**Kick-off: autonomous mobile robot for one pallet**

Warehouse operators and mid-sized factories want pallets moved between racks and powered conveyors without a forklift driver. We will sell them, from our catalogue, an autonomous mobile robot with a lift top that handles one loaded Euro pallet. We expect 300 a year. Buyers compare prices, but a lost shift costs them more, so this is an upper-middle product.

**Load and interfaces**
- 740 kg, pallet included, from rack or conveyor.
- Euro pallet 1200 × 800 × 144 mm. Two tunnels, 227.5 wide and 100 high, run lengthwise between three bottom boards.
- Racks: pallet underside 410 mm above the floor, resting on ledges under the outer boards. The ledges' lower edge is at 395 mm and bays are 1,050 mm clear. Lift the pallet 20 mm off the ledges within 8 s.
- Fixed conveyors carry at 381 mm. Take a pallet fully aboard within 10 s.
- Our load fixtures bolt to the lifting surface with four M10 screws on 372 × 850 mm.

**Driving**
- 1.5 m/s loaded. Braking distance from that speed 1.2 m at most, even if power fails.
- Turn end for end, with pallet, in a 1,700 mm aisle.
- Concrete floors with hollows up to 10 mm.
- Robot and load together at most 1,300 kg, for customers' goods lifts.
- Eight hours' work on a charge.

**Surroundings and service**
- Indoors, 10 to 40 °C, with wood dust and splinters.
- People walk nearby: ISO 3691-4 applies, and a stop must be within reach from every side.
- After a fault, staff must be able to push the robot away.
- The battery must come out without dismantling the load-handling top.

Processes and suppliers are open.

The designer's answer:

**What the pallet and the racks fix**

The two tunnels are the only way to lift from below while leaving the bottom boards free. Their centres lie 372.5 mm apart, which agrees with the fixture pattern, so I use two lift beams 372 apart. Each is 172 wide in a 227.5 tunnel, about 28 mm free a side.

On a conveyor at 381 the tunnel roof is at 481. With the lowered beams at 470, the pallet rolls over them with 11 mm to spare. At a rack the roof is at 510, and 20 mm of lift needs the beams at 530. A 70 mm stroke takes them to 540, so the pallet clears its ledges by 30.

Everything outside the beams must pass under the ledges at 395. The highest parts of the conveyor are at 381, which leaves 14.

The bottom boards run lengthwise. Full-width driven rollers would cross the beams, and short driven rollers would need a drive at each one. I put one triple chain, about 32 mm wide, under each outer board, free rollers under the middle board, and larger rollers at the ends where the pallet enters.

**Keeping grip with and without a pallet**

Two driven wheels at mid-length let the robot turn about its centre. A steered wheel at one end would swing the other end wide. The body's corners reach 733 mm from the centre, so it needs 1,470 of the aisle's 1,700.

I estimate 380 kg for the robot, so 1,120 kg or 11.0 kN loaded. Braking at 1.6 m/s² takes 1,120 × 1.6 = 1.8 kN at the treads, which asks for about 4.5 kN on the driven wheels at a grip of 0.4. Plain springs with that force would lift the empty robot, which weighs 3.7 kN, off its castors.

So each drive wheel shares a rocker with a front castor. The pivot is 200 mm ahead of the wheel and 204 behind the castor, and the rear castors are on the frame, 404 behind the wheels. The wheels then take a third of a centred load, 3.7 kN, and a 400 N gas strut on each rocker's tail adds about 0.43 kN a wheel. Total: 4.6 kN. Going forwards, the front castors' wheels trail 50 mm inward and leave 4.2 kN, so the ramp then asks a grip of 0.42. That is more than the 0.4 I count on, so it must still be eased to 1.5 m/s², which stops in 0.75 m. The rockers swing ±3.5°, which is ±12 mm at the wheel.

A free rocker is wrong at a conveyor. With a load on the entry rollers, 589 from the middle, the frame would nose down about the pivots at 3.7 × 200 / 389 = 1.9 kN, and half a pallet is 3.6 kN. The struts therefore lock at standstill, and the chains run only when both are locked. The robot then stands on all four castors. With their wheels trailed inward to 354, it tips at 3.7 × 354 / 235 = 5.6 kN.

Each wheel has a 1 kW, 3.2 N m servo motor and a 20:1 planetary reducer, about 60 N m after losses. Two give 120 / 0.125 = 960 N at the tread. Rolling at 2 % takes 220 N. The wheel runs on two taper bearings on a hollow axle, so the reducer's shaft carries torque only. Spring-applied brakes of 4 N m give 2 × 4 × 20 / 0.125 = 1,280 N without power, at a grip of 0.30.

**Seventy millimetres of lift in a low box**

Between the module's floor at 326 and the heads under the beams at 449 there are 123 mm. An upright 20 × 5 ball screw needs 70 of stroke and 51 of nut, which leaves 2 mm for a bearing and a drive. I lay the screws flat instead. Under each beam a right-hand and a left-hand screw, pinned into one spindle, draw two wedge plates together, and their thrusts cancel in the spindle. A cam follower on each head runs in a 35° slot, so 100 mm of wedge travel gives the 70 of lift. Upright posts guide the heads.

A beam carries 3.9 kN with its own weight. The wedges need 3.9 × tan 35° = 2.7 kN, which is 2.4 N m at the spindle and 1.2 N m at the gearmotor through 26:52 teeth. The motor gives 4.5 N m, so an off-centre pallet is covered. The wedges are 15 mm wear steel of 450 HB because the followers roll on their slots. Fixed steel skirts inside the beams keep fingers out when they are raised.

**Chains in 55 mm**

From floor to conveying plane there are 55 mm. A 06B chain round fifteen teeth stands 54 high; sixteen teeth would need 57. The chains run on HDPE rails. Over 390 mm from its middle screw a rail outgrows its steel track by 1.3 mm between 20 and 40 °C, so its outer screws stand in slots.

At a friction of 0.15 the load needs 7.26 × 0.15 = 1.1 kN. A 250 W gearmotor and 18:41 teeth give about 27 N m, or 27 / 0.0229 = 1.18 kN. That margin is thin.

**Making three hundred a year**

The chassis is laser-cut, bent and welded steel: 5 mm S235 main walls and bulkheads, 3 mm corner walls, with S355 at pivots and castors. A casting of this size would not repay its patterns. Flat parts must bring their own threads and windows, and the pivot bores are finished after welding. A screwed aluminium belly plate joins the floor pans under the drive units, which come in from below.

The large ABS covers are vacuum-formed, so they need draft; their walls are 4 mm. The small antenna hoods and corner caps are injection-moulded. Gear cases and bearing blocks are milled aluminium, with related bores cut in one set-up.

I buy castors, reducers, motors, rail guides, ball screws, chains, scanners, drives and the 51.2 V, 50 Ah battery.

**Seeing, stopping and wiring**

Two 270° safety scanners at opposite corners look through a slot round the body, 175 mm above the floor. Six stop buttons cover the four sides. Motor leads reach the rockers in free bows, and no cable rides on a beam. The 24 V inlet of the power board has a different connector from its outlets, so inlet and outlets cannot be swapped. Two fans blow filtered air into the electronics bay.

**Building and opening it**

The order is: welded chassis, scanners, complete rockers from below, rear castors, belly plate, electronics and battery, then covers. The lift and conveyor module is built on its own floor, bolted on with eight M8 screws, plugged in and closed. The battery slides out at the rear after four door screws, the plug of the door's light and two screws of its own.

**Check against the brief**

Two changes asked for below are not yet in the model: the hand release for the wheel brakes, and the fixed rest at the station with a place for the chassis to bear on it.

- **740 kg:** lift drive met by calculation; its guide posts and cam followers are to be tested with an off-centre pallet. The conveyor has 8 % in hand and must be tested. The chassis walls see an estimated 44 MPa, and up to 178 if one rear castor takes both shares. S235 yields at 235, but the fatigue of the welds has still to be worked out; also to be tested.
- **Racks:** met on a level floor. 30 mm of lift, 5.8 s for the full stroke at 12 mm/s, 940 wide in 1,050. The 14 mm under the ledges is tight. A 10 mm hollow under the robot leaves 20 mm of lift and nothing for its sink under load; that sink has to be worked out, and the stroke may have to grow.
- **Conveyors:** 381 met; 1,200 mm at 0.17 m/s takes 7 s. The end stop buttons stand 33 mm out below the pallet, so stations need a recess there, which customers have yet to be asked about. At a station that stands low, a safe transfer is missed: more than the 5.6 kN tipping load could come on the entry rollers while a pallet is half across; to be tested. A whole pallet is 7.3 kN, so before release each station needs a fixed rest close under the robot's end, without which the chains must not start; where the chassis can bear on it has to be worked out.
- **Fixtures:** met, M10 on 372 × 850.
- **Speed and braking:** the drives reach 1.8 m/s. From 1.5, the brakes alone stop the load in 1.5² / (2 × 1.14) = 0.99 m, which leaves 0.2 m, or 0.14 s, for them to close: not shown until the closing times of relay and brakes are known, and to be tested on dusty floors. From 1.8 it would be 1.4 m, so loaded speed stays at 1.5.
- **Aisle:** met, 1,470 mm.
- **10 mm hollows:** wheel travel is enough, at ±12 mm. The frame stands on four points, so a rear castor may unload, and the drive wheel diagonally opposite loses load with it. The grip left there has to be worked out; to be tested.
- **Total mass:** 1,120 kg estimated, which meets 1,300; to be weighed.
- **Eight hours:** not shown; the sum only just closes at a mean 230 W. I keep the last tenth for releasing the brakes and allow a fifth for ageing, so the battery must hold 8 × 230 / (0.9 × 0.8) = 2,556 Wh. 38 Ah would last 7.6 h when new and 6.1 h when aged; 50 Ah holds 2,560 Wh. Sixteen cells of 148 × 27 × 130 stand in two rows of eight, 296 × 216 × 130, in a case of 310 × 310 × 140. The 10 mm left in height for case and busbars is tight and has to be settled with the battery's maker. The 230 W is a guess and has to be measured over a real shift, since loaded driving takes 220 × 1.5 = 330 W at the treads alone. An aged battery has nothing in hand for more, so a higher mean needs a larger one.
- **10 to 40 °C and dust:** allowed for in rails, seals and filters; to be tested.
- **ISO 3691-4:** to be assessed. A stop button is on every side, but those on the long sides sit only 92 mm above the floor. If the assessment finds that out of reach, they must move up.
- **Pushing away:** missed if the 24 V supply, the safety controller, the brake relay or a wheel drive has failed. While they all work, a guarded button lifts the brakes at standstill; without them the brakes stay closed. Before the robot is released, both wheel brakes therefore need a hand release that works without current, from a handle outside that springs back; the room for it beside the encoders has to be worked out. Effort to be tested.
- **Battery access:** met.
- **Cost:** not costed.

design.py (build123d, millimetres) builds the pieces and their assembly, and ends with product, the parts list, where each made piece names the folder of its shop programs. Its other words: bodies: what moves as one, the first standing still; joins: how the copies of a body hold; joints: a tree, each at 0 in the pose drawn; loops: pins that close a linkage; couples: gears, screws, belts and cables; rolls: how it runs on the floor; cables: drawn only; order: each copy with the way it comes from, and how far; show: about six seconds of the product at work; along: threaded on before the wire is fixed; carries: the load of its use; yearly: how many are made in a year; spec: the ratings, loads, sizes and flows of such a product; drives: what moves each axis; tools: tool points with their payload; tolerances: datums, sizes and fits that matter, by piece. Part 1 of 5:

FILE: design.py
"""Pallet robot: a differential-drive base under a module with two lift beams and a chain conveyor.

x runs across the robot, y along it (the front is -y), z up from the floor.
"""

import math
from collections import defaultdict
from contextlib import contextmanager
from functools import cache

from build123d import *


# ---- Levels
SKIRT_Z, STEP_Z, SLOT_LOW, SLOT_HIGH, RIM_Z, BASE_TOP = 40, 74, 150, 200, 298, 320
SCAN_Z = (SLOT_LOW + SLOT_HIGH) / 2
DECK_Z, CONVEY_Z, BEAM_Z, STROKE = 374, 381, 470, 70

# ---- Skin of the base: four ears, a flare to each side panel and a ramp to each end panel
EAR_X, EAR_Y, EAR_R, BLEND_R = 470, 599, 78, 70
WAIST_X, FLARE_Y, FLARE_ANGLE = 390, 319, 47
END_Y, RAMP_X, RAMP_ANGLE = 563, 258, 33
SKIN, ROLL_R, LIP, FLANGE, SEAM, PAINT_ROOM, FORMED_ROOM = 4, 4.6, 8, 30, 1, 0.1, 0.25
CORNER_PULL, CORNER_FLANGE = 40, 45  # a corner cover leaves its tool at this angle, and its flange is so deep along it
END_SEAM_X, SIDE_SEAM_Y, SIDE_SEAM_R = 196, 298, 350
# Rows of the covers: height, step of the ear, shift of the flare, lean of the end
LOWER_ROWS = [(SKIRT_Z, 17, 27, 16), (STEP_Z - 5, 12, 17, 10), (STEP_Z + 5, 0, 14, 8), (126, 0, 3, 1), (142, 0, 1, 0), (SLOT_LOW, 0, 1, 0)]
UPPER_ROWS = [(SLOT_HIGH, 0, 1, 0), (208, 0, 1, 0), (250, 0, 8, 8), (290, 0, 20, 19), (RIM_Z, 0, 20, 19)]
NOTCH_X, NOTCH_Z, CHEEK_X = (207, 325), 236, 238
SLIT_X, SLIT_Y, SLIT_D = (300, 355), EAR_Y + 15, 40  # a saw's path: its slit runs on from a notch's upper edge
DOOR_GRIP, DOOR_GRIP_L, DOOR_RELIEF = (-95, -5), 22, 5
GROOVE_X, GROOVE_DRAFT, DISH_R, RING_R, DISC_R = 376, 3, 111, 91, 71
STRIP_L, STRIP_Z = 326, (95, 115)
STRIP_WINDOW = (STRIP_L + 1, STRIP_Z[1] - STRIP_Z[0] + 1, 1.6)
STOP_Y, STOP_Z, STOP_WINDOW = 231, 92, 66
SWITCH_Y, SWITCH_Z, SWITCH_WINDOW, SWITCH_DEPTH = -238, 242, 72, 55
RIM_W, RIM_LAND, RIM_SEAM_Y = 34, 8, 470
CORNER_SCREWS = [(400, 579), (451, 485), (451, 420)]  # from below, into the top plate
END_SCREW, SIDE_SCREW = (110, 526), (366, 114)
MAGNET_Y, MAGNET_Z, MAGNET_D = 180, 275, 20  # hold a side panel's upper edge
SCANNER_WINDOW, SCANNER_WINDOW_Z = (24, 20, 3.1), 235
RIB, RIB_LOW, RIB_SCREW, RIB_X, RIB_Y, SHELF_GAP = (50, 15), 84, 25, 342.5, 440, 0.5  # carry a lower corner cover
OPERATOR_X, OPERATOR_Z, OPERATOR_HOLE = {"On button": -75, "Off button": -25, "Brake release button": 25, "Sounder": 75}, 270, 22.5  # at the rear

# ---- Chassis
PLATE_T, TOP_T, WALL_X, WALL_END, BULKHEAD_Y = 5, 12, 170, 509, 150
CHASSIS_LOW, CHASSIS_TOP, PAN_T, PAN_END = SKIRT_Z + SKIN, BASE_TOP - TOP_T, 5, 535
PAN_Z, PAN_START = CHASSIS_LOW + PAN_T, BULKHEAD_Y - 24
BELLY_T, BELLY_WAIST, BELLY_SCREWS = 5, (120, 80), [(x, BULKHEAD_Y - 12) for x in (35, 105, 130, 155)]
SLOT_X, SLOT_Y, SLOT_T, SLOT_TOP, SLOT_CUT = 371, 512, 3, 292, 71
TOP_SCREWS, NUT_PLATE_T = [(196, 110), (196, 450)], 10
LUG, SHELF_T, SHELF_IN = 24, 4, (346, 487)
SHELF_SCREWS = [(SLOT_X - SLOT_T - LUG / 2, 318), (SLOT_X - SLOT_T - LUG / 2, 378), (212, SLOT_Y - SLOT_T - LUG / 2)]
PANEL_FOOT = (SLOT_X - 3, BULKHEAD_Y - LUG / 2)
FLANGE_CUT_X, FLANGE_CUT_Y = SLOT_X + 2, (BULKHEAD_Y + 15, SIDE_SEAM_Y)  # a side panel's upper flange clears the corner wall
DOOR_SCREW, DOOR_FOOT = (188, 178), (120, 526)
FAN_X, FAN_Z, FAN, FAN_PITCH, FILTER_T = 100, 250, 80, 71.5, 10
LOOM_Y, LOOM_Z = 240, 250
LOOM_WINDOWS = {"centre": (90, 80, 15), "upper": (90, 60, 15), "lower": (40, 30, 12), "wheel bay": (50, 40, 12)}
TRAY_T, TRAY_Y, TRAY_SCREWS = 5, -335, [(150, 177), (150, 493)]
BATTERY, BATTERY_Y, RUNNER_X, RUNNER_W, RUNNER_T, RUNNER_Y, RUNNER_RAMP = (310, 310, 140), 185, 135, 20, 6, (165, PAN_END), 25
RUNNER_SCREWS, BATTERY_SCREW, PLUG_Z, GUIDE_PIN_X, GUIDE_PIN_D = (225, 475), (60, 504), 120, 110, 12
GUIDE_Y, GUIDE_SCREWS, GUIDE_Z, GUIDE_H, GUIDE_PLAY, GUIDE_MOUTH = (260, WALL_END), (290, 440), 120, 20, 1, 45
SERVO_AT, RELAY_X, RELAY_Z = (-410, 250), {"Brake relay": 45, "Precharge unit": -45, "Power latch": 115}, 165

# ---- Running gear
WHEEL_R, WHEEL_X, WHEEL_W, HUB_R, WHEEL_RATIO = 125, 320, 60, 104, 20
ROCKER_X, ROCKER_T, ROCKER_R, PIVOT_Y, ROCK = 238, 25, 82, -200, 3.5  # the pivot lies midway between wheel and castor
PIVOT_D, PIVOT_BUSH, BUSH_FLANGE, TUBE_D, TUBE_X = 25, (28, 20), (35, 1.5), 40, (210, 304)  # ISO 3547 flanged bushes
LUG_T, LUG_TOP, KEEPER, PIVOT_WEB_T, PIVOT_WEB_LOW, PIVOT_WEB_AHEAD = 12, 200, 26, 8, 160, 90
LUG_X = (TUBE_X[0] - BUSH_FLANGE[1] - 0.5 - LUG_T, TUBE_X[1] + BUSH_FLANGE[1] + 0.5)
ROCKER_MID, ROCKER_SLOT, ROCKER_SLOT_TOP = ROCKER_X + ROCKER_T / 2, ROCKER_T + 5, WHEEL_R + ROCKER_R + 12
BUFFER_H, BUFFER_ARM, BAR_T = 20, 200, 15
BAR_Z = WHEEL_R + ROCKER_R + BUFFER_H + round(BUFFER_ARM * math.tan(math.radians(ROCK)), 1)
SHOULDER_D, SHOULDER_L, SHOULDER_THREAD = 12, 50, 10  # ISO 7379 shoulder screw
STRUT_Y, STRUT_Z, STRUT_L, STRUT_STROKE, STRUT_D, STRUT_ROD, STRUT_EYE = 125, 272, 200, 60, 28, 10, (24, 34)
STRUT_X, STRUT_SUNK, STRUT_VALVE = ROCKER_X - 1 - STRUT_EYE[1] / 2, SHOULDER_L - STRUT_EYE[1] - 1.5, (24, 50, 40)  # the valve's diameter, reach and drop
PILOT_D, REDUCER_PCD, AXLE_PCD, CAP_PCD, MOTOR_PCD = 80, 100, 136, 97, 145
REDUCER_L, MOTOR_L, BRAKE_L, ENCODER_L, OUTPUT_D, OUTPUT_L, INPUT_D, ENCODER_FLAT = 95, 83, 28, 22, 25, 55, 19, 4
TAPER_BEARING, HUB_SEAT, TAPER_X, HUB_X = (50, 80, 20), 79.96, (283, 311), (274, 343)  # ISO 355 32010 in a seat of about P7
CASTOR_X, CASTOR_Y, CASTOR_H, CASTOR_R, CASTOR_TRAIL = 294, 404, 118, 50, 50
CASTOR_W, CASTOR_GAP, CASTOR_PLATE, CASTOR_HOLES, PAD_T = 47, 18, 8, (40, 132), 10
PAD_X, WEB_Y, TIE_Z = (-64, 48), (CASTOR_Y - 30, CASTOR_Y + 30), (205, 296)  # two webs and two ties carry the rear castors
CASTOR_SWING = 135

# ---- Sensors and contacts
SCANNER_AT, SCANNER_HOLES, SCANNER_Z = (398, 525), (56, 36), 232
SEAT_T, SCANNER_GAP, CARRIER_T, SCANNER_LEAD_HOLE = 8, 2, 4, 22
CARRIER_WING, CARRIER_Z, CARRIER_SCREWS = (62, 186), (158, 289), [(-55, 166), (55, 166), (0, 282)]
SCANNER_JACKS = [(-55, 178), (55, 178), (0, 270)]  # a set screw beside each of the carrier's screws levels the scanner
SCANNER_WALL = (sum(SCANNER_AT) - (SLOT_X + SLOT_Y - SLOT_CUT)) / math.sqrt(2)
SCANNER_BACK = SCANNER_WALL - SEAT_T - SCANNER_GAP - CARRIER_T
LOW_LASER_AT, LOW_LASER_Z, LOW_LASER_TOP, LASER_FOOT_T = (378, 547), 35, 104, 8
LASER_NOTCH, LASER_NOTCH_Z, LASER_NOTCH_ANGLE = (233, 526), 67, 30
CLIP_AT = (270, -528)
HOOD_X, HOOD_FRONT, HOOD_SCREWS, HOOD_T = (240, 323), (547, 584), (252, 288), 2.5
CONTACT_AT, CONTACT_PITCH, CONTACT, CONTACT_BLOCK_T, CONTACT_SUNK = (418, -526), 25, (16, 36, 20), 21, 10

# ---- Module
DECK_X, DECK_Y, DECK_T, FLOOR_T, SIDE_STRIP_X = 392, 600, 3, 6, 369
FLOOR_Z, UNDER_DECK = BASE_TOP + FLOOR_T, DECK_Z - DECK_T
DECK_POSTS, SIDE_POSTS = [(35, 330), (288, 295), (288, 0), (86, 0)], [(379, y) for y in (0, 150, 330, 518)]
END_SCREWS, CARGO_AT = [(65, 581), (293, 581)], (96, 562)
CARGO_POST_H, CARGO_HOLES, CARGO_EAR = 30, 30, 6
MODULE_BOLTS, SOCKET_AT = [(272, 150), (272, 400)], (60, 90)
END_STOP_X, END_STOP_Z, LINK_X, LINK_L, PANEL_HOLE = -65, 347, (57, 90), 24, 22.3  # IEC 60947-5-1 panel hole
CAP_Y, CAP_EDGE_Z, CAP_T, CAP_SCREWS, CAP_SCREW_Z, DRAFT = (299, 392), 343, 3, [(456, 505), (456, 435), (430, 368)], 344, 1
BEAM_X, BEAM_W, BEAM_LOW, BEAM_T, BEAM_R, BEAM_Y = 186, 172, 380, 5, 10, 550
NOSE_TAPER, NOSE_DROP, GRIP_T, GRIP_W, GRIP_R, GRIP_Y, GRIP_MID = 15, 14, 1, 143, 10, (403, 540), 120
BEAM_TOP, LOAD_HOLE_Y, LOAD_HOLE_D, BEAM_SCREWS = BEAM_Z - GRIP_T, 425, 12.5, (68, 155)
SLEEVE_X, SLEEVE_Y, SLEEVE_T, SLEEVE_TOP, NOSE_SKIRT = 78, 540, 2, 460, (66, 592)

# ---- Lift, from the middle of a beam, +x outboard
WEDGE_ANGLE, WEDGE_T, FOLLOWER_Y, FOLLOWER_Z, FOLLOWER_D = 35, 15, 365, 353, 30
STUD_D, STUD_PITCH, STUD_SHANK, STUD_L = 12, 1.5, 12, 25  # cam follower KR 30
WEDGE_TRAVEL = STROKE / math.tan(math.radians(WEDGE_ANGLE))
WEDGE_BOLTS, WEDGE_DOWELS, WEDGE_DOWEL_L = [(351, 408), (383, 408), (407, 411), (436, 372)], [(367, 409), (449, 379)], 35
CARRIAGE, CARRIAGE_Y, BLOCK_Y = (50, 176, 60), 373, (410, 324)
SCREW_X, SCREW_Z, SCREW_D, LEAD, SCREW_END, SCREW_ROOM, NUT_PCD, NUT_SEAT = (WEDGE_T + CARRIAGE[0]) / 2, 390, 20, 5, 305, 128, 47, (37, 11)
RAIL, RAIL_Y, RAIL_PITCH, BLOCK_L, BLOCK_H, BLOCK_HOLES = (23, 280, 22), 315, 60, 84, 36, (35, 35)  # size 25 profile rail
POST_X, POST_D, POST_BUSH, FOOT_T, FOOT_HOLE, FOOT_BORE = -50, 20, (26, 50), 12, 40, 19.97
LEG_X, LEG_W, LEG_LOW, HEAD_T, LEG_SCREWS = (-69, -9), 60, 340, 15, [(-20, 0), (-59, 22), (-59, -22)]
HEAD_Z = BEAM_TOP - BEAM_T - HEAD_T
FLOAT_NUT_HOLE, FLOAT_NUT_SEAT = 8.8, (13, 9)
MODULE, LIFT_TEETH, LIFT_RATIO, GEAR_W = 1.5, (26, 52), 8, 16
LIFT_MOTOR_X = SCREW_X - MODULE * sum(LIFT_TEETH) / 2
CASE_X, CASE_Y, CASE_SLOT, CASE_TOP, CASE_SCREWS, LIFT_MOTOR_HOLES, LIFT_PILOT = (-60, 68), 32, 16, 426, (90, 44), 50, 44
CASE_FLOOR, SPINDLE_BEARING_D, SPINDLE_D, SPINDLE_Y, JOURNAL, CROSS_PIN_Y = 22, 47, 25, 62, (14, 25), 50
LIMIT_X, LIMIT_Y = 66, (193, 441)

# ---- Conveyor: ISO 606 06B-3 chain
CHAIN_X, CHAIN_PITCH, CHAIN_ROLLER, CHAIN_PLATE, CHAIN_INSIDE, STRAND, CHAIN_LINKS = 350, 9.525, 6.35, 8.2, 5.72, 10.24, 210
SPROCKET_TEETH, TOOTH_W, TOOTH_RELIEF, SPROCKET_GROOVE, SPROCKET_HUB = 15, 5.2, (4, 1.2), 35.4, 11
SPROCKET_R = CHAIN_PITCH / 2 / math.sin(math.pi / SPROCKET_TEETH)
SPROCKET_Y, SHAFT_Z, SHAFT_D, CHAIN_CENTRES = 469, 354, 15, (CHAIN_LINKS - SPROCKET_TEETH) * CHAIN_PITCH / 2
IDLER_Y, TAKE_UP = SPROCKET_Y - CHAIN_CENTRES, 10  # with a new chain
SPROCKET_W = 2 * STRAND + TOOTH_W
SPROCKET_X = CHAIN_X - SPROCKET_W / 2 - SPROCKET_HUB
CHAIN_SLOT, WEAR_Y, WEAR_T, WEAR_SCREWS, TRACK_SCREWS = 493, 405, 10, (-390, 0, 390), (-370, -120, 120, 370)
WEAR_Z = SHAFT_Z + SPROCKET_R - CHAIN_PLATE / 2 - WEAR_T
WEAR_SINK, WEAR_SLIDE = (8, 6), 3  # the screws' counterbore, and how far the rail's ends slide each way
TRACK_X, TRACK_FOOT, TRACK_T = 328, 310, 4
PILLOW_T, PILLOW_R, EAR_H, EAR_HOLE, SHAFT_BEARING = 14, 16.5, 11, 28, (27.98, 7)  # N7 seat of a 6902
IDLER_T, IDLER_L, IDLER_EAR, IDLER_SLOT = 30, 100, 34, TAKE_UP + 6
NIP_T, NIP_NOSE, NIP_W, NIP_SCREW = 3, 26, 42, (11, -21)  # the chain guard, from the idler's axis
PINION_JOURNAL, PINION_BEARING, PINION_EAR = 20, (31.98, 7), 29  # N7 seat of a 6804
CONVEYOR_TEETH, CONVEYOR_RATIO, CONVEYOR_MOTOR_Z, GEAR_BLOCK_X, CONVEYOR_MOTOR_PCD = (18, 41), 43, 348.5, 94, 33
CONVEYOR_MOTOR_Y = math.sqrt((MODULE * sum(CONVEYOR_TEETH) / 2) ** 2 - (SHAFT_Z - CONVEYOR_MOTOR_Z) ** 2)
CONVEYOR_GEAR_X = GEAR_BLOCK_X + PILLOW_T + 5
ROLLER_R, ROLLER_W, ROLLER_HUB_R, ROLLER_Y, ROLLER_PIN, FORK_T = 27, 35, 20, (425, 589), 8, 4
ROLLER_Z, PIN_SEAT, PIN_SLIP = CONVEY_Z - ROLLER_R, ROLLER_PIN - 0.02, ROLLER_PIN + 0.02  # a press and a push fit for an m6 dowel
ROLLER_BUSH = (10, 15)
ROW_COUNT, ROW_PITCH, ROW_R, ROW_W, ROW_CHANNEL, ROW_SCREWS = 16, 40.5, 19, 26, (35, 45, 4), (-243, 0, 243)
ROW_Y = [(k - (ROW_COUNT - 1) / 2) * ROW_PITCH for k in range(ROW_COUNT)]

# ---- Boards and bought electrics (length, width, height)
BOARD_T, RING_BOARD_R, RING_SCREW_R, LENS_DEPTH, STRIP_BOARD_W = 1.6, (62, 102), 97, 14, 36
CONTROL_BOARD, CONTROL_AT, POWER_BOARD, POWER_AT, STANDOFF_H = (70, 150), (62, -170), (130, 66), (75, -330), 8
POWER_PLUGS = dict(zip(["left fan", "left ring", "rear strip", "module", "control", "right ring", "right fan", "supply", "radio", "computer", "low lasers", "safety controller", "front strip", "drives"],
                       [(x, y) for y in (24, -24) for x in range(-48, 49, 16)]))
INLET_PEG_AT, INLET_PEG_D = (5.6, 3.5), 1.8  # the Mega-Fit header's polarising peg, from the middle of its pins
CONTROL_PLUGS = dict(zip(["front left cargo", "front link 1", "left lift high", "left lift low", "safety relay", "rear link", "spare", "rear left cargo",
                          "front link 2", "front right cargo", "drives", "right lift high", "right lift low", "rear right cargo", "supply"],
                         [(x, y) for x in (-26, 26) for y in range(-49, 50, 14)]))
RING_PLUG, STRIP_PLUG = (0, 94), (-125, 0)
DEVICE_FOOT, SOCKET_H = 3, 7
DEVICES = {
    "Navigation computer": (170, 116, 60), "Safety controller": (80, 100, 80), "DC converter": (120, 70, 45), "Radio and network switch": (70, 60, 40),
    "Fuse block": (50, 44, 30), "Gyro": (30, 28, 15), "Safety contactor": (54, 54, 62), "Wheel servo drive": (150, 90, 40),
    "Module servo drive": (110, 60, 28), "Safety relay": (100, 45, 26), "Module socket": (60, 36, 28), "Battery socket": (60, 40, 23),
    "Minus busbar": (60, 44, 16), "Precharge unit": (40, 40, 24), "Brake relay": (40, 40, 24), "Power latch": (40, 40, 24),
}
TRAY_DEVICES = [("Navigation computer", -55, -425), ("Safety controller", 105, -430), ("DC converter", -80, -310), ("Radio and network switch", -100, -225),
                ("Safety contactor", 10, -215), ("Safety contactor", 105, -215), ("Fuse block", 105, -268), ("Gyro", 22, -264)]
FLOOR_DEVICES = [("Module servo drive", BEAM_X - 35, -140), ("Module servo drive", 35 - BEAM_X, 140), ("Module servo drive", -60, 200), ("Safety relay", -60, -170)]

# ---- ISO metric screws: pitch, clearance hole, cap head, button head, countersunk head, key
PITCH = {3: 0.5, 4: 0.7, 5: 0.8, 6: 1, 8: 1.25, 10: 1.5, 12: 1}  # M12 is the sensors' fine thread
CLEAR = {3: 3.4, 4: 4.5, 5: 5.5, 6: 6.6, 8: 9}
CAP_HEAD, BUTTON_HEAD, SUNK_HEAD = {3: 5.5, 4: 7, 5: 8.5, 6: 10, 8: 13}, {4: 7.6, 5: 9.5}, {3: 6.72, 4: 8.96, 5: 11.2, 6: 13.44, 8: 17.92}
HEX_KEY = {3: 2.5, 4: 3, 5: 4, 6: 5, 8: 6}
WASHERS = {4: (4.3, 9, 0.8), 5: (5.3, 10, 1)}  # ISO 7089
KEYS = {12: (4, 4, 1.8), 15: (5, 5, 2.3), 19: (6, 6, 2.8), 25: (8, 7, 3.3)}  # DIN 6885: width, height, depth in the hub
LEAD_IN = 0.5

UP, DOWN, RIGHT, LEFT, REAR, FRONT = (0, 0, 1), (0, 0, -1), (1, 0, 0), (-1, 0, 0), (0, 1, 0), (0, -1, 0)
SIDES = (1, -1)
HALF_TURN = [Rot(0, 0, 0), Rot(0, 0, 180)]
CUT, KEEP = Mode.SUBTRACT, Mode.INTERSECT


# ======================================================================== Features

def at(x, y, z, way=UP):
    """A place whose z axis points that way."""
    return Plane((x, y, z), x_dir=(0, way[0], 0) if abs(way[0]) == 1 else (1, 0, 0), z_dir=way).location


def mirrored(*points):
    """Points with their images in both middle planes."""
    return sorted({(a * x + 0, b * y + 0) for x, y in points for a in SIDES for b in SIDES})


def level(points, z, way=UP):
    return [at(x, y, z, way) for x, y in points]


def circle_of(count, pcd, start=0):
    return [(pcd / 2 * math.cos(a), pcd / 2 * math.sin(a)) for a in (math.radians(start + 360 * k / count) for k in range(count))]


def corners_of(length, width):
    return mirrored((length / 2, width / 2))


def outline(*corners):
    """A polygon; a third number rounds that corner."""
    with BuildSketch() as sketch:
        Polygon(*[c[:2] for c in corners], align=None)
        for x, y, radius in (c for c in corners if len(c) > 2):
            fillet(sketch.vertices().sort_by_distance((x, y, 0))[0], radius)
    return sketch.sketch


def folded(path, t, radius):
    """The section of a bent sheet: the metal lies left of the path, and the bends have that inner radius."""
    points = [Vector(*p) for p in path]
    ways = [(b - a).normalized() for a, b in zip(points, points[1:])]
    near, far = [], []
    for p, before, after in zip(points, ways[:1] + ways, ways + ways[-1:]):
        q = p + Vector(0, 0, 1).cross(before + after) * (t / (1 + before.dot(after)))
        turn = before.cross(after).Z
        radii = [(), ()] if abs(turn) < 1e-6 else [(radius + t,), (radius,)][::1 if turn > 0 else -1]
        near.append((p.X, p.Y, *radii[0]))
        far.append((q.X, q.Y, *radii[1]))
    return outline(*near, *far[::-1])


def prism(sketch, plane, start, end, mode=Mode.ADD):
    extrude(plane.offset(start) * sketch, amount=end - start, dir=plane.z_dir, mode=mode)


def block(x, y, z, mode=Mode.ADD):
    with Locations((min(x), min(y), min(z))):
        Box(abs(x[1] - x[0]), abs(y[1] - y[0]), abs(z[1] - z[0]), align=Align.MIN, mode=mode)


def boss(places, d, height, mode=Mode.ADD):
    with Locations(*places):
        Cylinder(d / 2, height, align=(Align.CENTER, Align.CENTER, Align.MIN), mode=mode)


def turned(*profile, mode=Mode.ADD):
    """Revolves (radius, z) corners about z."""
    revolve(Plane.XZ * outline(*profile), Axis.Z, mode=mode)


def drilled(places, d, depth):
    with Locations(*places):
        Cylinder(d / 2, depth, align=(Align.CENTER, Align.CENTER, Align.MAX), mode=CUT)


def tapped(places, d, depth):
    """Blind threads, with the tap drill four pitches deeper."""
    drilled(places, d, depth)
    drilled(places, round(d - PITCH[d], 1), depth + 4 * PITCH[d])


def countersunk(places, d, depth):
    drilled(places, CLEAR[d], depth)
    with Locations(*places):
        Cone(CLEAR[d] / 2, SUNK_HEAD[d] / 2, (SUNK_HEAD[d] - CLEAR[d]) / 2, align=(Align.CENTER, Align.CENTER, Align.MAX), mode=CUT)


def lead_in(places, d):
    """The chamfer that starts a bearing or bush into its seat."""
    with Locations(*places):
        Cone(d / 2, d / 2 + LEAD_IN, LEAD_IN, align=(Align.CENTER, Align.CENTER, Align.MAX), mode=CUT)


def shoulder_seat(places, sunk, depth):
    """A thread for a shoulder screw, sunk so that the shoulder takes the load, not the neck."""
    drilled(places, SHOULDER_THREAD, depth)
    drilled(places, SHOULDER_D, sunk)


def window(places, length, width, radius, depth):
    with BuildSketch() as sketch:
        RectangleRounded(length, width, radius)
    for place in places:
        prism(sketch.sketch, Plane(place), -depth, 0, CUT)


def hexagon(across, start, end, mode=Mode.ADD):
    with BuildSketch() as sketch:
        RegularPolygon(across / 2, 6, major_radius=False)
    prism(sketch.sketch, Plane.XY, start, end, mode)


def hub_keyway(bore, end, start=0):
    width, _, depth = KEYS[bore]
    block((0, bore / 2 + depth), (-width / 2, width / 2), (start, end), CUT)


def shaft_keyway(d, middle, length):
    """A closed keyway on the +x side of a shaft along z."""
    width, height, depth = KEYS[d]
    with BuildSketch() as sketch:
        SlotOverall(length, width, rotation=90)
    prism(sketch.sketch, Plane(at(0, 0, middle, RIGHT)), d / 2 + depth - height - 0.2, d, CUT)


def gear_outline(teeth):
    """Involute teeth of 20 degrees with 0.1 of backlash, the first on +x."""
    pitch = MODULE * teeth / 2
    base, tip, root = pitch * math.cos(math.radians(20)), pitch + MODULE, pitch - 1.25 * MODULE
    involute = lambda r: math.tan(math.acos(base / r)) - math.acos(base / r)
    half = lambda r: (math.pi * MODULE / 2 - 0.1) / (2 * pitch) + involute(pitch) - involute(max(r, base))
    polar = lambda r, a: (r * math.cos(a), r * math.sin(a))
    radii = [root + 0.5, pitch, tip]
    with BuildSketch() as sketch:
        with BuildLine():
            for k in range(teeth):
                a, step = 2 * math.pi * k / teeth, 2 * math.pi / teeth
                foot = half(root) + 0.3 / root
                for s in SIDES:
                    Line(polar(root, a + s * foot), polar(radii[0], a + s * half(radii[0])))
                    ThreePointArc(*[polar(r, a + s * half(r)) for r in radii])
                ThreePointArc(polar(tip, a - half(tip)), polar(tip, a), polar(tip, a + half(tip)))
                ThreePointArc(polar(root, a + foot), polar(root, a + step / 2), polar(root, a + step - foot))
        make_face()
    return sketch.sketch


# ======================================================================== Skin of the base

def plan(row, inset=0):
    """A quarter of the base seen from above, at one row of a cover."""
    step, shift, lean, blend = (*row, BLEND_R)[1:5]
    flare, ramp = math.radians(FLARE_ANGLE), math.radians(RAMP_ANGLE)
    flare_y = lambda x: FLARE_Y - shift + inset / math.cos(flare) + (x - WAIST_X) * math.tan(flare)
    ramp_x = lambda y: RAMP_X + inset / math.sin(ramp) + (y - END_Y) / math.tan(ramp)
    waist, end, x, y = WAIST_X - inset, END_Y - lean - inset, EAR_X - step - inset, EAR_Y - step - inset
    return outline((0, 0), (waist, 0), (waist, flare_y(waist), 45 + inset), (x, flare_y(x), blend - inset), (x, y, EAR_R - step - inset),
                   (ramp_x(y), y, blend - inset), (ramp_x(end), end, 60 + inset), (0, end))


def inside_rows(rows):
    """The rows of a cover's inner face: each crease moves along the ear's bisector, and flare and end stay a wall from their outer faces."""
    slopes = lambda column, share=1: [math.atan2((a[column] - b[column]) * share, b[0] - a[0]) for a, b in zip(rows, rows[1:])]
    at_rows = lambda values: [(a + b) / 2 for a, b in zip(values[:1] + values, values + values[-1:])]
    rises = [0] + [SKIN * math.tan(slope) for slope in at_rows(slopes(1))[1:-1]] + [0]
    behind = lambda column, share: [row[column] + (SKIN / math.cos(slope) - SKIN - rise * math.tan(slope)) / share for row, rise, slope in zip(rows, rises, at_rows(slopes(column, share)))]
    return list(zip([row[0] + rise for row, rise in zip(rows, rises)], [row[1] for row in rows], behind(2, -math.cos(math.radians(FLARE_ANGLE))), behind(3, 1),
                    [BLEND_R - 2 * rise * (row[1] > 0) for row, rise in zip(rows, rises)]))


def cover_body(rows, inset=0):
    with BuildPart() as body:
        loft([Plane.XY.offset(row[0]) * plan(row, inset) for row in rows], ruled=True)
    return body.part


def rolled_edges(part, z):
    """The edges of a cover's outline at one level, without those in the middle planes."""
    return [e for e in part.edges() if abs(e.center().Z - z) < 1e-3 and e.center().X > 1 and e.center().Y > 1 and abs((e @ 0).Z - (e @ 1).Z) < 1e-3]


def side_seam(gap, mode):
    boss([at(0, SIDE_SEAM_Y - SIDE_SEAM_R, SCAN_Z, RIGHT)], 2 * SIDE_SEAM_R + gap, EAR_X, mode)


@cache
def lower_room():
    rows = inside_rows(LOWER_ROWS)
    return cover_body(rows[:-1] + [(SLOT_LOW - SKIN, *rows[-1][1:])], SKIN)


@cache
def upper_room():
    rows = inside_rows(UPPER_ROWS)
    return cover_body([(SLOT_HIGH + SKIN, *rows[0][1:]), *rows[1:-1], (RIM_Z - SKIN, *rows[-1][1:])], SKIN)


@cache
def lower_corner():
    with BuildPart() as cover:
        add(cover_body(LOWER_ROWS))
        fillet(rolled_edges(cover.part, SLOT_LOW), ROLL_R)
        add(lower_room(), mode=CUT)
        prism(plan(LOWER_ROWS[-1], LIP), Plane.XY, SLOT_LOW - SKIN, SLOT_LOW, CUT)
        block((END_SEAM_X + SEAM / 2, EAR_X + 1), (200, EAR_Y + 1), (0, BASE_TOP), KEEP)
        side_seam(SEAM, CUT)
    return cover.part


@cache
def make_lower_corner_cover():
    """At a scanner's corner the skirt is cut away for the low laser's view."""
    x, y = LASER_NOTCH
    with BuildPart() as cover:
        add(lower_corner())
        extrude(Plane.XY.offset(LASER_NOTCH_Z) * outline((x, y), (EAR_X + 1, y), (EAR_X + 1, EAR_Y + 1), (x, EAR_Y + 1)), amount=LASER_NOTCH_Z, dir=DOWN, taper=-LASER_NOTCH_ANGLE, mode=CUT)
    return cover.part


def inside_flange():
    back = Vector(-CORNER_FLANGE, 0).rotate(Axis.Z, CORNER_PULL)
    with BuildSketch() as room:
        add(Pos(back) * plan(UPPER_ROWS[-1]))
        Rectangle(2 * WAIST_X, 2 * FLARE_Y)
        add(plan(UPPER_ROWS[-1], LIP), mode=KEEP)
    return room.sketch


@cache
def upper_corner():
    with BuildPart() as cover:
        add(cover_body(UPPER_ROWS))
        fillet(rolled_edges(cover.part, SLOT_HIGH) + rolled_edges(cover.part, RIM_Z), ROLL_R)
        add(upper_room(), mode=CUT)
        prism(plan(UPPER_ROWS[0], LIP), Plane.XY, SLOT_HIGH, SLOT_HIGH + SKIN, CUT)
        prism(inside_flange(), Plane.XY, RIM_Z - SKIN, RIM_Z, CUT)
        block((END_SEAM_X + SEAM / 2, EAR_X + 1), (200, EAR_Y + 1), (0, BASE_TOP), KEEP)
        side_seam(SEAM, CUT)
        block(NOTCH_X, (SLOT_Y, EAR_Y + 1), (SLOT_HIGH - 1, NOTCH_Z), CUT)
        window([at(sum(SLIT_X) / 2, SLIT_Y + SLIT_D / 2, NOTCH_Z)], SLIT_X[1] - SLIT_X[0] + SLIT_D, 2 * SLIT_D, SLIT_D / 2, SEAM)
        drilled(level(CORNER_SCREWS, RIM_Z), CLEAR[5], SKIN)
    return cover.part


SCANNER_WINDOW_PLACE = Pos(EAR_X - EAR_R, EAR_Y - EAR_R) * Rot(0, 0, 45) * at(EAR_R, 0, SCANNER_WINDOW_Z, RIGHT)


@cache
def make_upper_corner_cover():
    """At a scanner's corner a window shows its status lamps."""
    with BuildPart() as cover:
        add(upper_corner())
        window([SCANNER_WINDOW_PLACE], *SCANNER_WINDOW, 2 * SKIN)
    return cover.part


RIB_PLACES = [Pos(EAR_X - SKIN, RIB_Y) * Rot(0, 0, 180), Pos(RIB_X, EAR_Y - SKIN) * Rot(0, 0, -90)]


def rib_screws():
    return [tuple((place * Pos(RIB_SCREW, 0)).position)[:2] for place in RIB_PLACES]


@cache
def make_cover_rib():
    """Cemented into a lower corner cover, whose wall is at x = 0, and screwed to the shelf.."""
    (length, width), top = RIB, SLOT_LOW - SHELF_T
    with BuildPart() as rib:
        prism(outline((0, RIB_LOW), (10, RIB_LOW), (length, top - 18), (length, top), (0, top)), Plane.XZ, -width / 2, width / 2)
        drilled([at(RIB_SCREW, 0, top)], 6, 11)
    return rib.part


def other_hand(part, plane=Plane.XZ):
    with BuildPart() as piece:
        add(part)
        mirror(about=plane, mode=Mode.REPLACE)
    return piece.part


@cache
def make_lower_corner_cover_mirrored():
    return other_hand(lower_corner())


@cache
def make_upper_corner_cover_mirrored():
    return other_hand(upper_corner())


@cache
def make_notch_cheek():
    """The silver curl at the inner end of a notch."""
    with BuildPart() as cheek:
        width = CHEEK_X - NOTCH_X[0]
        prism(outline((0, 0), (0, -30), (width, -30), (width, 0, width - 6)), Plane.XY, -(NOTCH_Z - SLOT_HIGH) / 2, (NOTCH_Z - SLOT_HIGH) / 2)
    return cheek.part


def hood_screws(z):
    return [at(x, SLOT_Y, z, FRONT) for x in HOOD_SCREWS]


def hood_body(inset):
    (x0, x1), (y0, y1), half = HOOD_X, HOOD_FRONT, (NOTCH_Z - SLOT_HIGH) / 2 - 0.5
    back = inset / math.cos(math.atan2(y1 - y0, x1 - x0))
    with BuildPart() as body:
        with BuildSketch(Plane(at((x0 + x1) / 2, SLOT_Y, 0, REAR))):
            RectangleRounded(x1 - x0 - 2 * inset, 2 * (half - inset), 4 - inset)
        extrude(amount=y1 - SLOT_Y, taper=DRAFT)
        prism(outline((x0, y0 - back), (x1, y1 - back), (x1, y1 + 1), (x0, y1 + 1)), Plane.XY, -half, half, CUT)
    return body.part


@cache
def make_antenna_hood():
    """Dark plastic in the notch, through which the radio sends."""
    length = HOOD_FRONT[1] - SLOT_Y
    with BuildPart() as hood:
        add(hood_body(0))
        add(hood_body(HOOD_T), mode=CUT)
        for place in hood_screws(0):
            depth = HOOD_FRONT[0] - SLOT_Y + (place.position.X - HOOD_X[0]) * (HOOD_FRONT[1] - HOOD_FRONT[0]) / (HOOD_X[1] - HOOD_X[0]) - 3.5
            with Locations(place * Rot(180, 0, 0)):
                Cone(4.4, 5.2, length, align=(Align.CENTER, Align.CENTER, Align.MIN))
                Cone(2.4, 1.85, depth, align=(Align.CENTER, Align.CENTER, Align.MIN), mode=CUT)
        drilled(hood_screws(0), 5, 9)
        add(hood_body(0), mode=KEEP)
    return hood.part


def end_section(rows, inset, back):
    """The section of an end panel, closed at y = back, with its rolled edges."""
    edge = () if inset else (ROLL_R,)
    points = [(END_Y - lean - inset, z) for z, _, _, lean in rows]
    points = [p for k, p in enumerate(points) if k in (0, len(points) - 1) or k != 1 or rows is not LOWER_ROWS]
    (y0, z0), (y1, z1) = points[0], points[-1]
    rise = (points[1][0] - y0) / (points[1][1] - z0) * inset
    return outline((back, z0 + inset), (y0 + rise, z0 + inset, *edge), *points[1:-1], (y1, z1 - inset, *edge), (back, z1 - inset))


def strip_plane():
    """The lower end panel's face at the middle of the light strip; z points out, y down."""
    (z0, *_, lean0), (z1, *_, lean1), z = LOWER_ROWS[2], LOWER_ROWS[3], sum(STRIP_Z) / 2
    slope = (lean0 - lean1) / (z1 - z0)
    return Plane((0, END_Y - lean0 + slope * (z - z0), z), x_dir=RIGHT, z_dir=(0, 1, -slope))


@cache
def make_lower_end_panel():
    half, back = END_SEAM_X - SEAM / 2, END_Y - LOWER_ROWS[0][3] - FLANGE
    with BuildPart() as panel:
        prism(end_section(LOWER_ROWS, 0, back), Plane.YZ, -half, half)
        prism(end_section(LOWER_ROWS, SKIN, back), Plane.YZ, -half, half, CUT)
        block((-half, half), (back, END_Y - LIP), (SLOT_LOW - SKIN, SLOT_LOW), CUT)
        window([at(0, END_Y, sum(STRIP_Z) / 2, REAR)], *STRIP_WINDOW, 20)
        drilled([at(s * DOOR_FOOT[0], DOOR_FOOT[1], SKIRT_Z, DOWN) for s in SIDES], CLEAR[5], SKIN)
    return panel.part


@cache
def make_upper_end_panel():
    half, back = END_SEAM_X - SEAM / 2, END_Y - UPPER_ROWS[-1][3] - FLANGE
    with BuildPart() as panel:
        prism(end_section(UPPER_ROWS, 0, back), Plane.YZ, -half, half)
        prism(end_section(UPPER_ROWS, SKIN, back), Plane.YZ, -half, half, CUT)
        block((-half, half), (back, END_Y - LIP), (SLOT_HIGH, SLOT_HIGH + SKIN), CUT)
        drilled([at(s * END_SCREW[0], END_SCREW[1], RIM_Z) for s in SIDES], CLEAR[5], SKIN)
    return panel.part


def operator_place(name):
    """On the upper end panel's face; z points out."""
    (z0, *_, lean0), (z1, *_, lean1) = UPPER_ROWS[2:4]
    return Plane((OPERATOR_X[name], END_Y - lean0 - (lean1 - lean0) * (OPERATOR_Z - z0) / (z1 - z0), OPERATOR_Z), x_dir=RIGHT, z_dir=(0, z1 - z0, lean1 - lean0)).location


@cache
def make_operator_panel():
    """The upper end panel of the rear, with three buttons and the sounder.."""
    with BuildPart() as panel:
        add(make_upper_end_panel())
        drilled([operator_place(name) for name in OPERATOR_X], OPERATOR_HOLE, SKIN + 1)
    return panel.part


def side_body(inset, half):
    """The side panel as a solid: the scanner groove runs along it, through the dish of the ring light."""
    edge = () if inset else (ROLL_R,)
    face, floor, back, low, high = WAIST_X - inset, GROOVE_X - inset, WAIST_X - FLANGE, SLOT_LOW - inset, SLOT_HIGH + inset
    lean = (WAIST_X - GROOVE_X) * math.tan(math.radians(GROOVE_DRAFT))
    flare = inset * (WAIST_X - GROOVE_X) / (math.hypot(DISH_R - RING_R - 2, WAIST_X - GROOVE_X) + DISH_R - RING_R - 2)
    with BuildPart() as body:
        prism(outline((back, SKIRT_Z + inset), (face, SKIRT_Z + inset, *edge), (face, low, *edge), (floor, low + lean), (floor, high - lean), (face, high, *edge),
                      (face, RIM_Z - inset, *edge), (back, RIM_Z - inset)), Plane.XZ, -half, half)
        with Locations(at(floor, 0, SCAN_Z, RIGHT)):
            Cone(RING_R + 2 + flare, DISH_R + flare, face - floor, align=(Align.CENTER, Align.CENTER, Align.MIN), mode=CUT)
        if not inset:
            fillet(body.edges().filter_by(GeomType.HYPERBOLA) + body.edges().filter_by(GeomType.BSPLINE), SKIN)
    return body.part


def stop_window():
    half = STOP_WINDOW / 2
    return outline((-half, half, 6), (-half, -half, half - 0.5), (half, -half, half - 0.5), (half, half, 6))


def switch_window():
    half = SWITCH_WINDOW / 2
    return outline((-half, half, half - 0.5), (-half, 2 - half, 6), (half, 2 - half, 6), (half, half, half - 0.5))


@cache
def make_side_panel():
    with BuildPart() as panel:
        add(side_body(0, SIDE_SEAM_Y))
        add(side_body(SKIN, SIDE_SEAM_Y), mode=CUT)
        side_seam(-SEAM, KEEP)
        mirror(about=Plane.XZ, mode=KEEP)
        drilled([at(WAIST_X, 0, SCAN_Z, RIGHT)], 2 * RING_R, FLANGE)
        for s in SIDES:
            prism(stop_window(), Plane(at(WAIST_X, s * STOP_Y, STOP_Z, RIGHT)), -2 * SKIN, 0, CUT)
            block((0, FLANGE_CUT_X), [s * y for y in FLANGE_CUT_Y], (RIM_Z - SKIN, RIM_Z), CUT)
        drilled([at(PANEL_FOOT[0], s * PANEL_FOOT[1], SKIRT_Z, DOWN) for s in SIDES], CLEAR[5], SKIN)
    return panel.part


@cache
def make_switch_side_panel():
    with BuildPart() as panel:
        add(make_side_panel())
        prism(switch_window(), Plane(at(WAIST_X, SWITCH_Y, SWITCH_Z, RIGHT)), -2 * SKIN, 0, CUT)
    return panel.part


def rim(y):
    """The dark edge of the top plate between two seams, rebated for the plate."""
    with BuildPart() as strip:
        prism(plan(UPPER_ROWS[-1]), Plane.XY, RIM_Z, BASE_TOP)
        prism(plan(UPPER_ROWS[-1], RIM_W), Plane.XY, RIM_Z, BASE_TOP, CUT)
        prism(plan(UPPER_ROWS[-1], RIM_LAND), Plane.XY, CHASSIS_TOP, BASE_TOP, CUT)
        block((SEAM / 2, EAR_X + 1), y, (RIM_Z + PAINT_ROOM, BASE_TOP), KEEP)
        drilled(level([*CORNER_SCREWS, END_SCREW], CHASSIS_TOP), CLEAR[5], CHASSIS_TOP - RIM_Z)
        countersunk(level([SIDE_SCREW], RIM_Z + PAINT_ROOM, DOWN), 5, CHASSIS_TOP - RIM_Z)
    return strip.part


@cache
def make_end_rim():
    return rim((RIM_SEAM_Y + SEAM / 2, EAR_Y + 1))


@cache
def make_side_rim():
    return rim((SEAM / 2, RIM_SEAM_Y - SEAM / 2))


@cache
def make_end_rim_mirrored():
    return other_hand(make_end_rim())


@cache
def make_side_rim_mirrored():
    return other_hand(make_side_rim())


def device_holes(name, z=DEVICE_FOOT):
    return [at(s * (DEVICES[name][0] / 2 + 6), 0, z) for s in SIDES]


SOCKET_PLACE = Pos(*SOCKET_AT, BASE_TOP) * Rot(0, 0, 90)


@cache
def make_top_plate():
    with BuildPart() as plate:
        prism(plan(UPPER_ROWS[-1], RIM_LAND + 0.5), Plane.XY, CHASSIS_TOP, BASE_TOP)
        mirror(about=Plane.XZ)
        mirror(about=Plane.YZ)
        countersunk(level(mirrored(*TOP_SCREWS), BASE_TOP), 8, TOP_T)
        drilled(level(mirrored(*MODULE_BOLTS), BASE_TOP), 8, TOP_T)
        drilled(level(mirrored(*CORNER_SCREWS, END_SCREW, SIDE_SCREW), BASE_TOP), 5, TOP_T)
        drilled(level(mirrored(*CAP_SCREWS), BASE_TOP), 4, TOP_T)
        drilled([SOCKET_PLACE * p for p in device_holes("Module socket", 0)], 4, TOP_T)
        window([SOCKET_PLACE], 50, 28, 8, TOP_T)
    return plate.part


def shelf_blank():
    """The dark floor of the scanner slot at one corner; its cover hangs from it on two ribs."""
    with BuildPart() as shelf:
        prism(plan(LOWER_ROWS[-1], LIP + SHELF_GAP), Plane.XY, SLOT_LOW - SHELF_T, SLOT_LOW)
        block((END_SEAM_X + SEAM / 2, EAR_X), (SIDE_SEAM_Y + 1, EAR_Y), (0, BASE_TOP), KEEP)
        prism(outline((0, 0), (SHELF_IN[0], 0), (*SHELF_IN, 4), (0, SHELF_IN[1])), Plane.XY, 0, BASE_TOP, CUT)
        drilled(level(SHELF_SCREWS, SLOT_LOW), CLEAR[5], SHELF_T)
        countersunk(level(rib_screws(), SLOT_LOW), 5, SHELF_T)
    return shelf.part


LOW_LASER_PLACE = Pos(*LOW_LASER_AT, 0) * Rot(0, 0, 90)


def hanger_holes(z, way=UP):
    return [at(-2, s * 14, z, way) for s in SIDES]


def contact_block_holes(z, way=UP):
    return [at(s * 20, 36, z, way) for s in SIDES]


@cache
def make_scanner_shelf():
    with BuildPart() as shelf:
        add(shelf_blank())
        countersunk([LOW_LASER_PLACE * p for p in hanger_holes(SLOT_LOW)], 4, SHELF_T)
    return shelf.part


@cache
def make_plain_shelf():
    return other_hand(shelf_blank())


@cache
def make_contact_shelf():
    with BuildPart() as shelf:
        add(make_plain_shelf())
        window([at(*CONTACT_AT, SLOT_LOW)], 54, 50, 3, SHELF_T)
        drilled([Pos(*CONTACT_AT) * p for p in contact_block_holes(SLOT_LOW)], 4, SHELF_T)
    return shelf.part


def door_screws():
    return [at(s * DOOR_SCREW[0], SLOT_Y + SHELF_T, DOOR_SCREW[1], REAR) for s in SIDES]


@cache
def make_end_door():
    """Floor and back of the slot at one end; with the lower end panel it is the door to the battery or the electronics. A lip on its upper edge is the grip."""
    half, low, top = END_SEAM_X - SEAM / 2, SLOT_LOW - SHELF_T, SLOT_HIGH - 1
    with BuildPart() as door:
        prism(folded([(SLOT_Y, top), (SLOT_Y, low), (END_Y - LIP, low)], SHELF_T, 5), Plane.YZ, -half, half)
        block((DOOR_GRIP[0] - DOOR_RELIEF, DOOR_GRIP[1] + DOOR_RELIEF), (SLOT_Y, END_Y), (top - 14, top), CUT)
        prism(folded([(SLOT_Y + DOOR_GRIP_L, top), (SLOT_Y, top), (SLOT_Y, SCAN_Z)], SHELF_T, 5), Plane.YZ, *DOOR_GRIP)
        drilled(door_screws(), CLEAR[5], SHELF_T)
    return door.part


RING_PLACE = at(GROOVE_X, 0, SCAN_Z, RIGHT)


def ring_screws(z):
    return level(circle_of(4, 2 * RING_SCREW_R, 45), z, DOWN)


@cache
def make_ring_lens():
    """Opal ring, flush in the dish; its web carries the dark disc, its rim the board."""
    with BuildPart() as lens:
        turned((0, -SKIN), (DISC_R, -SKIN), (DISC_R, 0), (RING_R - 0.5, 0), (RING_R - 0.5, -SKIN), (RING_BOARD_R[1], -SKIN), (RING_BOARD_R[1], -LENS_DEPTH),
               (RING_R + 1, -LENS_DEPTH), (RING_R + 1, -SKIN - 3), (0, -SKIN - 3))
        drilled(ring_screws(-LENS_DEPTH), 2.4, 9)
    return lens.part


@cache
def make_ring_disc():
    with BuildPart() as disc:
        boss([at(0, 0, -SKIN)], 2 * DISC_R - 0.6, SKIN)
    return disc.part


@cache
def make_ring_light_board():
    with BuildPart() as board:
        turned((RING_BOARD_R[0], 0), (RING_BOARD_R[1], 0), (RING_BOARD_R[1], BOARD_T), (RING_BOARD_R[0], BOARD_T))
        drilled(ring_screws(0), 3.2, BOARD_T)
    return board.part


def strip_screws(z):
    return level([(-150, 14), (0, -14), (150, 14)], z, DOWN)


def strip_section():
    half, wide = (STRIP_Z[1] - STRIP_Z[0]) / 2 - 0.5, STRIP_BOARD_W / 2
    right = [(half, 0), (half, -SKIN), (wide, -SKIN), (wide, -LENS_DEPTH), (10, -LENS_DEPTH), (10, -SKIN - 3)]
    return right + [(-y, z) for y, z in right[::-1]]


@cache
def make_strip_lens():
    with BuildPart() as lens:
        prism(outline(*strip_section()), Plane.YZ, -STRIP_L / 2, STRIP_L / 2)
        drilled(strip_screws(-LENS_DEPTH), 2.4, 9)
    return lens.part

@cache
def make_strip_light_board():
    with BuildPart() as board:
        block((-STRIP_L / 2, STRIP_L / 2), (-STRIP_BOARD_W / 2, STRIP_BOARD_W / 2), (0, BOARD_T))
        drilled(strip_screws(0), 3.2, BOARD_T)
    return board.part


STOP_FACE_X, STOP_BRACKET_Y, BRACKET_T, SWITCH_PLATE_T, GUARD_T = 366, BULKHEAD_Y + PLATE_T, 4, 2, 5
GUARD_X = -25 - GUARD_T


def stop_bracket_holes(y):
    return [at(338, y, z, REAR) for z in (-25, 25)]


@cache
def make_stop_bracket():
    """The yellow ground of a side stop button."""
    with BuildPart() as bracket:
        prism(folded([(328, STOP_BRACKET_Y), (STOP_FACE_X, STOP_BRACKET_Y), (STOP_FACE_X, STOP_Y + 42)], BRACKET_T, BRACKET_T), Plane.XY, -45, 45)
        drilled([at(STOP_FACE_X, STOP_Y, 0, RIGHT)], PANEL_HOLE, BRACKET_T)
        drilled(stop_bracket_holes(STOP_BRACKET_Y + BRACKET_T), CLEAR[5], BRACKET_T)
    return bracket.part


def low_laser_holes(x, z=LOW_LASER_Z + 50):
    return [at(x, s * 15, z, LEFT) for s in SIDES]


def laser_foot_holes(x):
    return low_laser_holes(x, LOW_LASER_Z + LASER_FOOT_T / 2)


@cache
def make_low_laser_guard():
    """Hangs the low laser and its foot from the shelf; +x points ahead."""
    top = SLOT_LOW - SHELF_T
    with BuildPart() as guard:
        prism(folded([(26, top), (GUARD_X, top), (GUARD_X, LOW_LASER_Z - 3)], GUARD_T, GUARD_T), Plane.XZ, -26, 26)
        drilled(hanger_holes(top), 4, GUARD_T)
        drilled(low_laser_holes(GUARD_X) + laser_foot_holes(GUARD_X), CLEAR[4], GUARD_T)
    return guard.part


@cache
def make_low_laser_foot():
    """Takes the knocks that would meet the laser's window."""
    with BuildPart() as foot:
        prism(outline((-25, -25), (29, -25, 3), (29, 25, 3), (-25, 25)), Plane.XY, LOW_LASER_Z, LOW_LASER_Z + LASER_FOOT_T)
        tapped(laser_foot_holes(-25), 4, 9)
    return foot.part


@cache
def make_contact_block():
    """Insulator under the shelf; z = 0 is its top."""
    with BuildPart() as insulator:
        block((-30, 30), (-26, 46), (-CONTACT_BLOCK_T, 0))
        for s in SIDES:
            window([at(s * CONTACT_PITCH / 2, 0, 0)], CONTACT[0] + 0.4, CONTACT[1] + 0.4, 3.1, CONTACT_SUNK)
        drilled(level(mirrored((CONTACT_PITCH / 2, 9)), 0), 10.2, CONTACT_BLOCK_T)
        drilled(contact_block_holes(0), CLEAR[4], CONTACT_BLOCK_T)
    return insulator.part


@cache
def make_contact_sleeve():
    """Carries the current and the screw's preload from the cable's lug to the contact, past the insulator."""
    bore, end = CLEAR[6] / 2, 2 + CONTACT_BLOCK_T - CONTACT_SUNK
    with BuildPart() as sleeve:
        turned((bore, 0), (8, 0), (8, 2), (5, 2), (5, end - 0.5), (4.5, end), (bore, end))
    return sleeve.part


@cache
def make_charge_contact():
    with BuildPart() as contact:
        prism(outline(*[(x, y, 3) for x, y in [corners_of(*CONTACT[:2])[k] for k in (0, 1, 3, 2)]]), Plane.XY, 0, CONTACT[2])
        tapped(level([(0, 9), (0, -9)], 0, DOWN), 6, 12)
    return contact.part


# ======================================================================== Chassis

SERVO_PLACES = [at(s * WALL_X, *SERVO_AT, (-s, 0, 0)) for s in SIDES]
WALL_WINDOWS = {name: [at(WALL_X + PLATE_T, s * y, z, RIGHT) for s in SIDES] for name, y, z in (("upper", LOOM_Y, LOOM_Z), ("lower", STOP_Y, STOP_Z - 7))}
CENTRE_WINDOW, BAY_WINDOW = at(0, BULKHEAD_Y + PLATE_T, LOOM_Z - 5, REAR), at(325, PLATE_T / 2, LOOM_Z, REAR)


@cache
def make_main_wall():
    with BuildPart() as wall:
        prism(folded([(215, CHASSIS_TOP), (WALL_X, CHASSIS_TOP), (WALL_X, CHASSIS_LOW)], PLATE_T, 5), Plane.XZ, -WALL_END, WALL_END)
        prism(outline((-88, 0), (88, 0), (88, 218, 40), (-88, 218, 40)), Plane.YZ, WALL_X, WALL_X + PLATE_T, CUT)  # arch over the drive unit
        for name, places in WALL_WINDOWS.items():
            window(places, *LOOM_WINDOWS[name], PLATE_T)
        drilled([at(WALL_X, s * SERVO_AT[0], SERVO_AT[1], LEFT) * p for s in SIDES for p in device_holes("Wheel servo drive", 0)], 4, PLATE_T)
        drilled([at(WALL_X, s * y, GUIDE_Z, LEFT) for s in SIDES for y in GUIDE_SCREWS], 5, PLATE_T)
        drilled(level([p for p in mirrored(*TOP_SCREWS) if p[0] > 0], CHASSIS_TOP), CLEAR[8], PLATE_T)
        drilled([at(WALL_X, s * STRUT_Y, STRUT_Z, LEFT) for s in SIDES], 20, PLATE_T)  # the strut's upper screw goes in through it
    return wall.part


def fan_holes(z):
    return [at(s * FAN_PITCH / 2, s * FAN_PITCH / 2, z) for s in SIDES]


FAN_PLACES = [at(s * FAN_X, BULKHEAD_Y + PLATE_T, FAN_Z, REAR) for s in SIDES]
PLUG_PLACE = at(0, BULKHEAD_Y + PLATE_T, PLUG_Z, REAR)
RELAY_PLACES = {name: at(x, BULKHEAD_Y + PLATE_T, RELAY_Z, REAR) for name, x in RELAY_X.items()}


@cache
def make_centre_bulkhead():
    with BuildPart() as bulkhead:
        block((-WALL_X, WALL_X), (BULKHEAD_Y, BULKHEAD_Y + PLATE_T), (PAN_Z, CHASSIS_TOP - 6))
        drilled(FAN_PLACES, FAN - 4, PLATE_T)
        drilled([fan * p for fan in FAN_PLACES for p in fan_holes(0)], 4, PLATE_T)
        window([CENTRE_WINDOW], *LOOM_WINDOWS["centre"], PLATE_T)
        window([PLUG_PLACE], 50, 28, 8, PLATE_T)
        drilled([Pos(s * GUIDE_PIN_X, 0) * PLUG_PLACE for s in SIDES], GUIDE_PIN_D + 0.5, PLATE_T)
        drilled([PLUG_PLACE * p for p in device_holes("Battery socket", 0)], 4, PLATE_T)
        drilled([place * p for name, place in RELAY_PLACES.items() for p in device_holes(name, 0)], 4, PLATE_T)
    return bulkhead.part


def rocker_slot(t):
    """Open below and round above, in a plate about y = 0."""
    window([at(ROCKER_MID, t / 2, 0, REAR)], ROCKER_SLOT, 2 * ROCKER_SLOT_TOP, 8, t)


@cache
def make_wheel_bulkhead():
    """Closes the wheel bay; the rocker passes through the slot, and its stop bar through the hole above. y = 0 is its middle plane."""
    half = PLATE_T / 2
    with BuildPart() as bulkhead:
        block((WALL_X + PLATE_T, SLOT_X), (-half, half), (CHASSIS_LOW, SLOT_TOP))
        rocker_slot(PLATE_T)
        block((ROCKER_X - 0.2, ROCKER_X + ROCKER_T + 0.2), (-half, half), (BAR_Z - 0.4, BAR_Z + BAR_T), CUT)
        window([BAY_WINDOW], *LOOM_WINDOWS["wheel bay"], PLATE_T)
        drilled([Pos(0, 0, STOP_Z) * p for p in stop_bracket_holes(half)], 5, PLATE_T)
    return bulkhead.part


@cache
def make_floor_pan():
    with BuildPart() as pan:
        block((-WALL_X, WALL_X), (PAN_START, PAN_END), (CHASSIS_LOW, PAN_Z))
        window([at(0, -TRAY_Y, PAN_Z)], 200, 270, 25, PAN_T)
        holes = [*TRAY_SCREWS, BATTERY_SCREW, DOOR_FOOT, *[(RUNNER_X, y) for y in RUNNER_SCREWS]]
        drilled([at(s * x, y, PAN_Z) for x, y in holes for s in SIDES], 5, PAN_T)
        drilled([at(s * x, y, PAN_Z) for x, y in BELLY_SCREWS for s in SIDES], 6, PAN_T)
    return pan.part


def belly_screws():
    return level(mirrored(*BELLY_SCREWS), CHASSIS_LOW - BELLY_T, DOWN)


@cache
def make_belly_plate():
    """Joins both floor pans under the drive units, and so closes the chassis against twist; its waist clears the motors' flanges and lets air in."""
    x, y = BELLY_WAIST
    right = [(WALL_X, -BULKHEAD_Y, 6), (WALL_X, -PAN_START, 6), (x, -y, 20), (x, y, 20), (WALL_X, PAN_START, 6), (WALL_X, BULKHEAD_Y, 6)]
    with BuildPart() as plate:
        prism(outline(*right, *[(-a, -b, radius) for a, b, radius in right]), Plane.XY, CHASSIS_LOW - BELLY_T, CHASSIS_LOW)
        countersunk(belly_screws(), 6, BELLY_T)
    return plate.part


SCANNER_PLACE = Pos(*SCANNER_AT, 0) * Rot(0, 0, 45)
HOOD_Z = (SLOT_HIGH + NOTCH_Z) / 2


def scanner_holes(x):
    return [at(x, y, SCANNER_Z + z, LEFT) for y, z in corners_of(*SCANNER_HOLES)]


def facing_out(points, x):
    return [at(x, y, z, RIGHT) for y, z in points]


def corner_wall(*corner):
    """The back of the scanner slot at one corner."""
    with BuildPart() as wall:
        prism(folded([(SLOT_X, BULKHEAD_Y + PLATE_T), *corner, (WALL_X + PLATE_T, SLOT_Y)], SLOT_T, 3), Plane.XY, SLOT_LOW, SLOT_TOP)
        drilled([Pos(0, -SLOT_T, 0) * p for p in hood_screws(HOOD_Z)], CLEAR[4], SLOT_T)
        drilled([at(sum(HOOD_SCREWS) / 2, SLOT_Y, HOOD_Z, REAR)], 12.4, SLOT_T)
        drilled([at(DOOR_SCREW[0], SLOT_Y, DOOR_SCREW[1], REAR)], CLEAR[5], SLOT_T)
    return wall.part


@cache
def make_scanner_corner_wall():
    with BuildPart() as wall:
        add(corner_wall((SLOT_X, SLOT_Y - SLOT_CUT), (SLOT_X - SLOT_CUT, SLOT_Y)))
        drilled([SCANNER_PLACE * at(-SCANNER_WALL, 0, SCANNER_Z, RIGHT)], CROSSING_D, SLOT_T)
    return wall.part


def winged(*upper):
    """The outline of a scanner's seat or carrier from its upper right corners; the wings reach past the scanner, behind its field."""
    right = [(CARRIER_WING[0], CARRIER_Z[0], 4), (*CARRIER_WING, 4), *upper]
    return outline(*right, *[(-y, z, radius) for y, z, radius in right[::-1]])
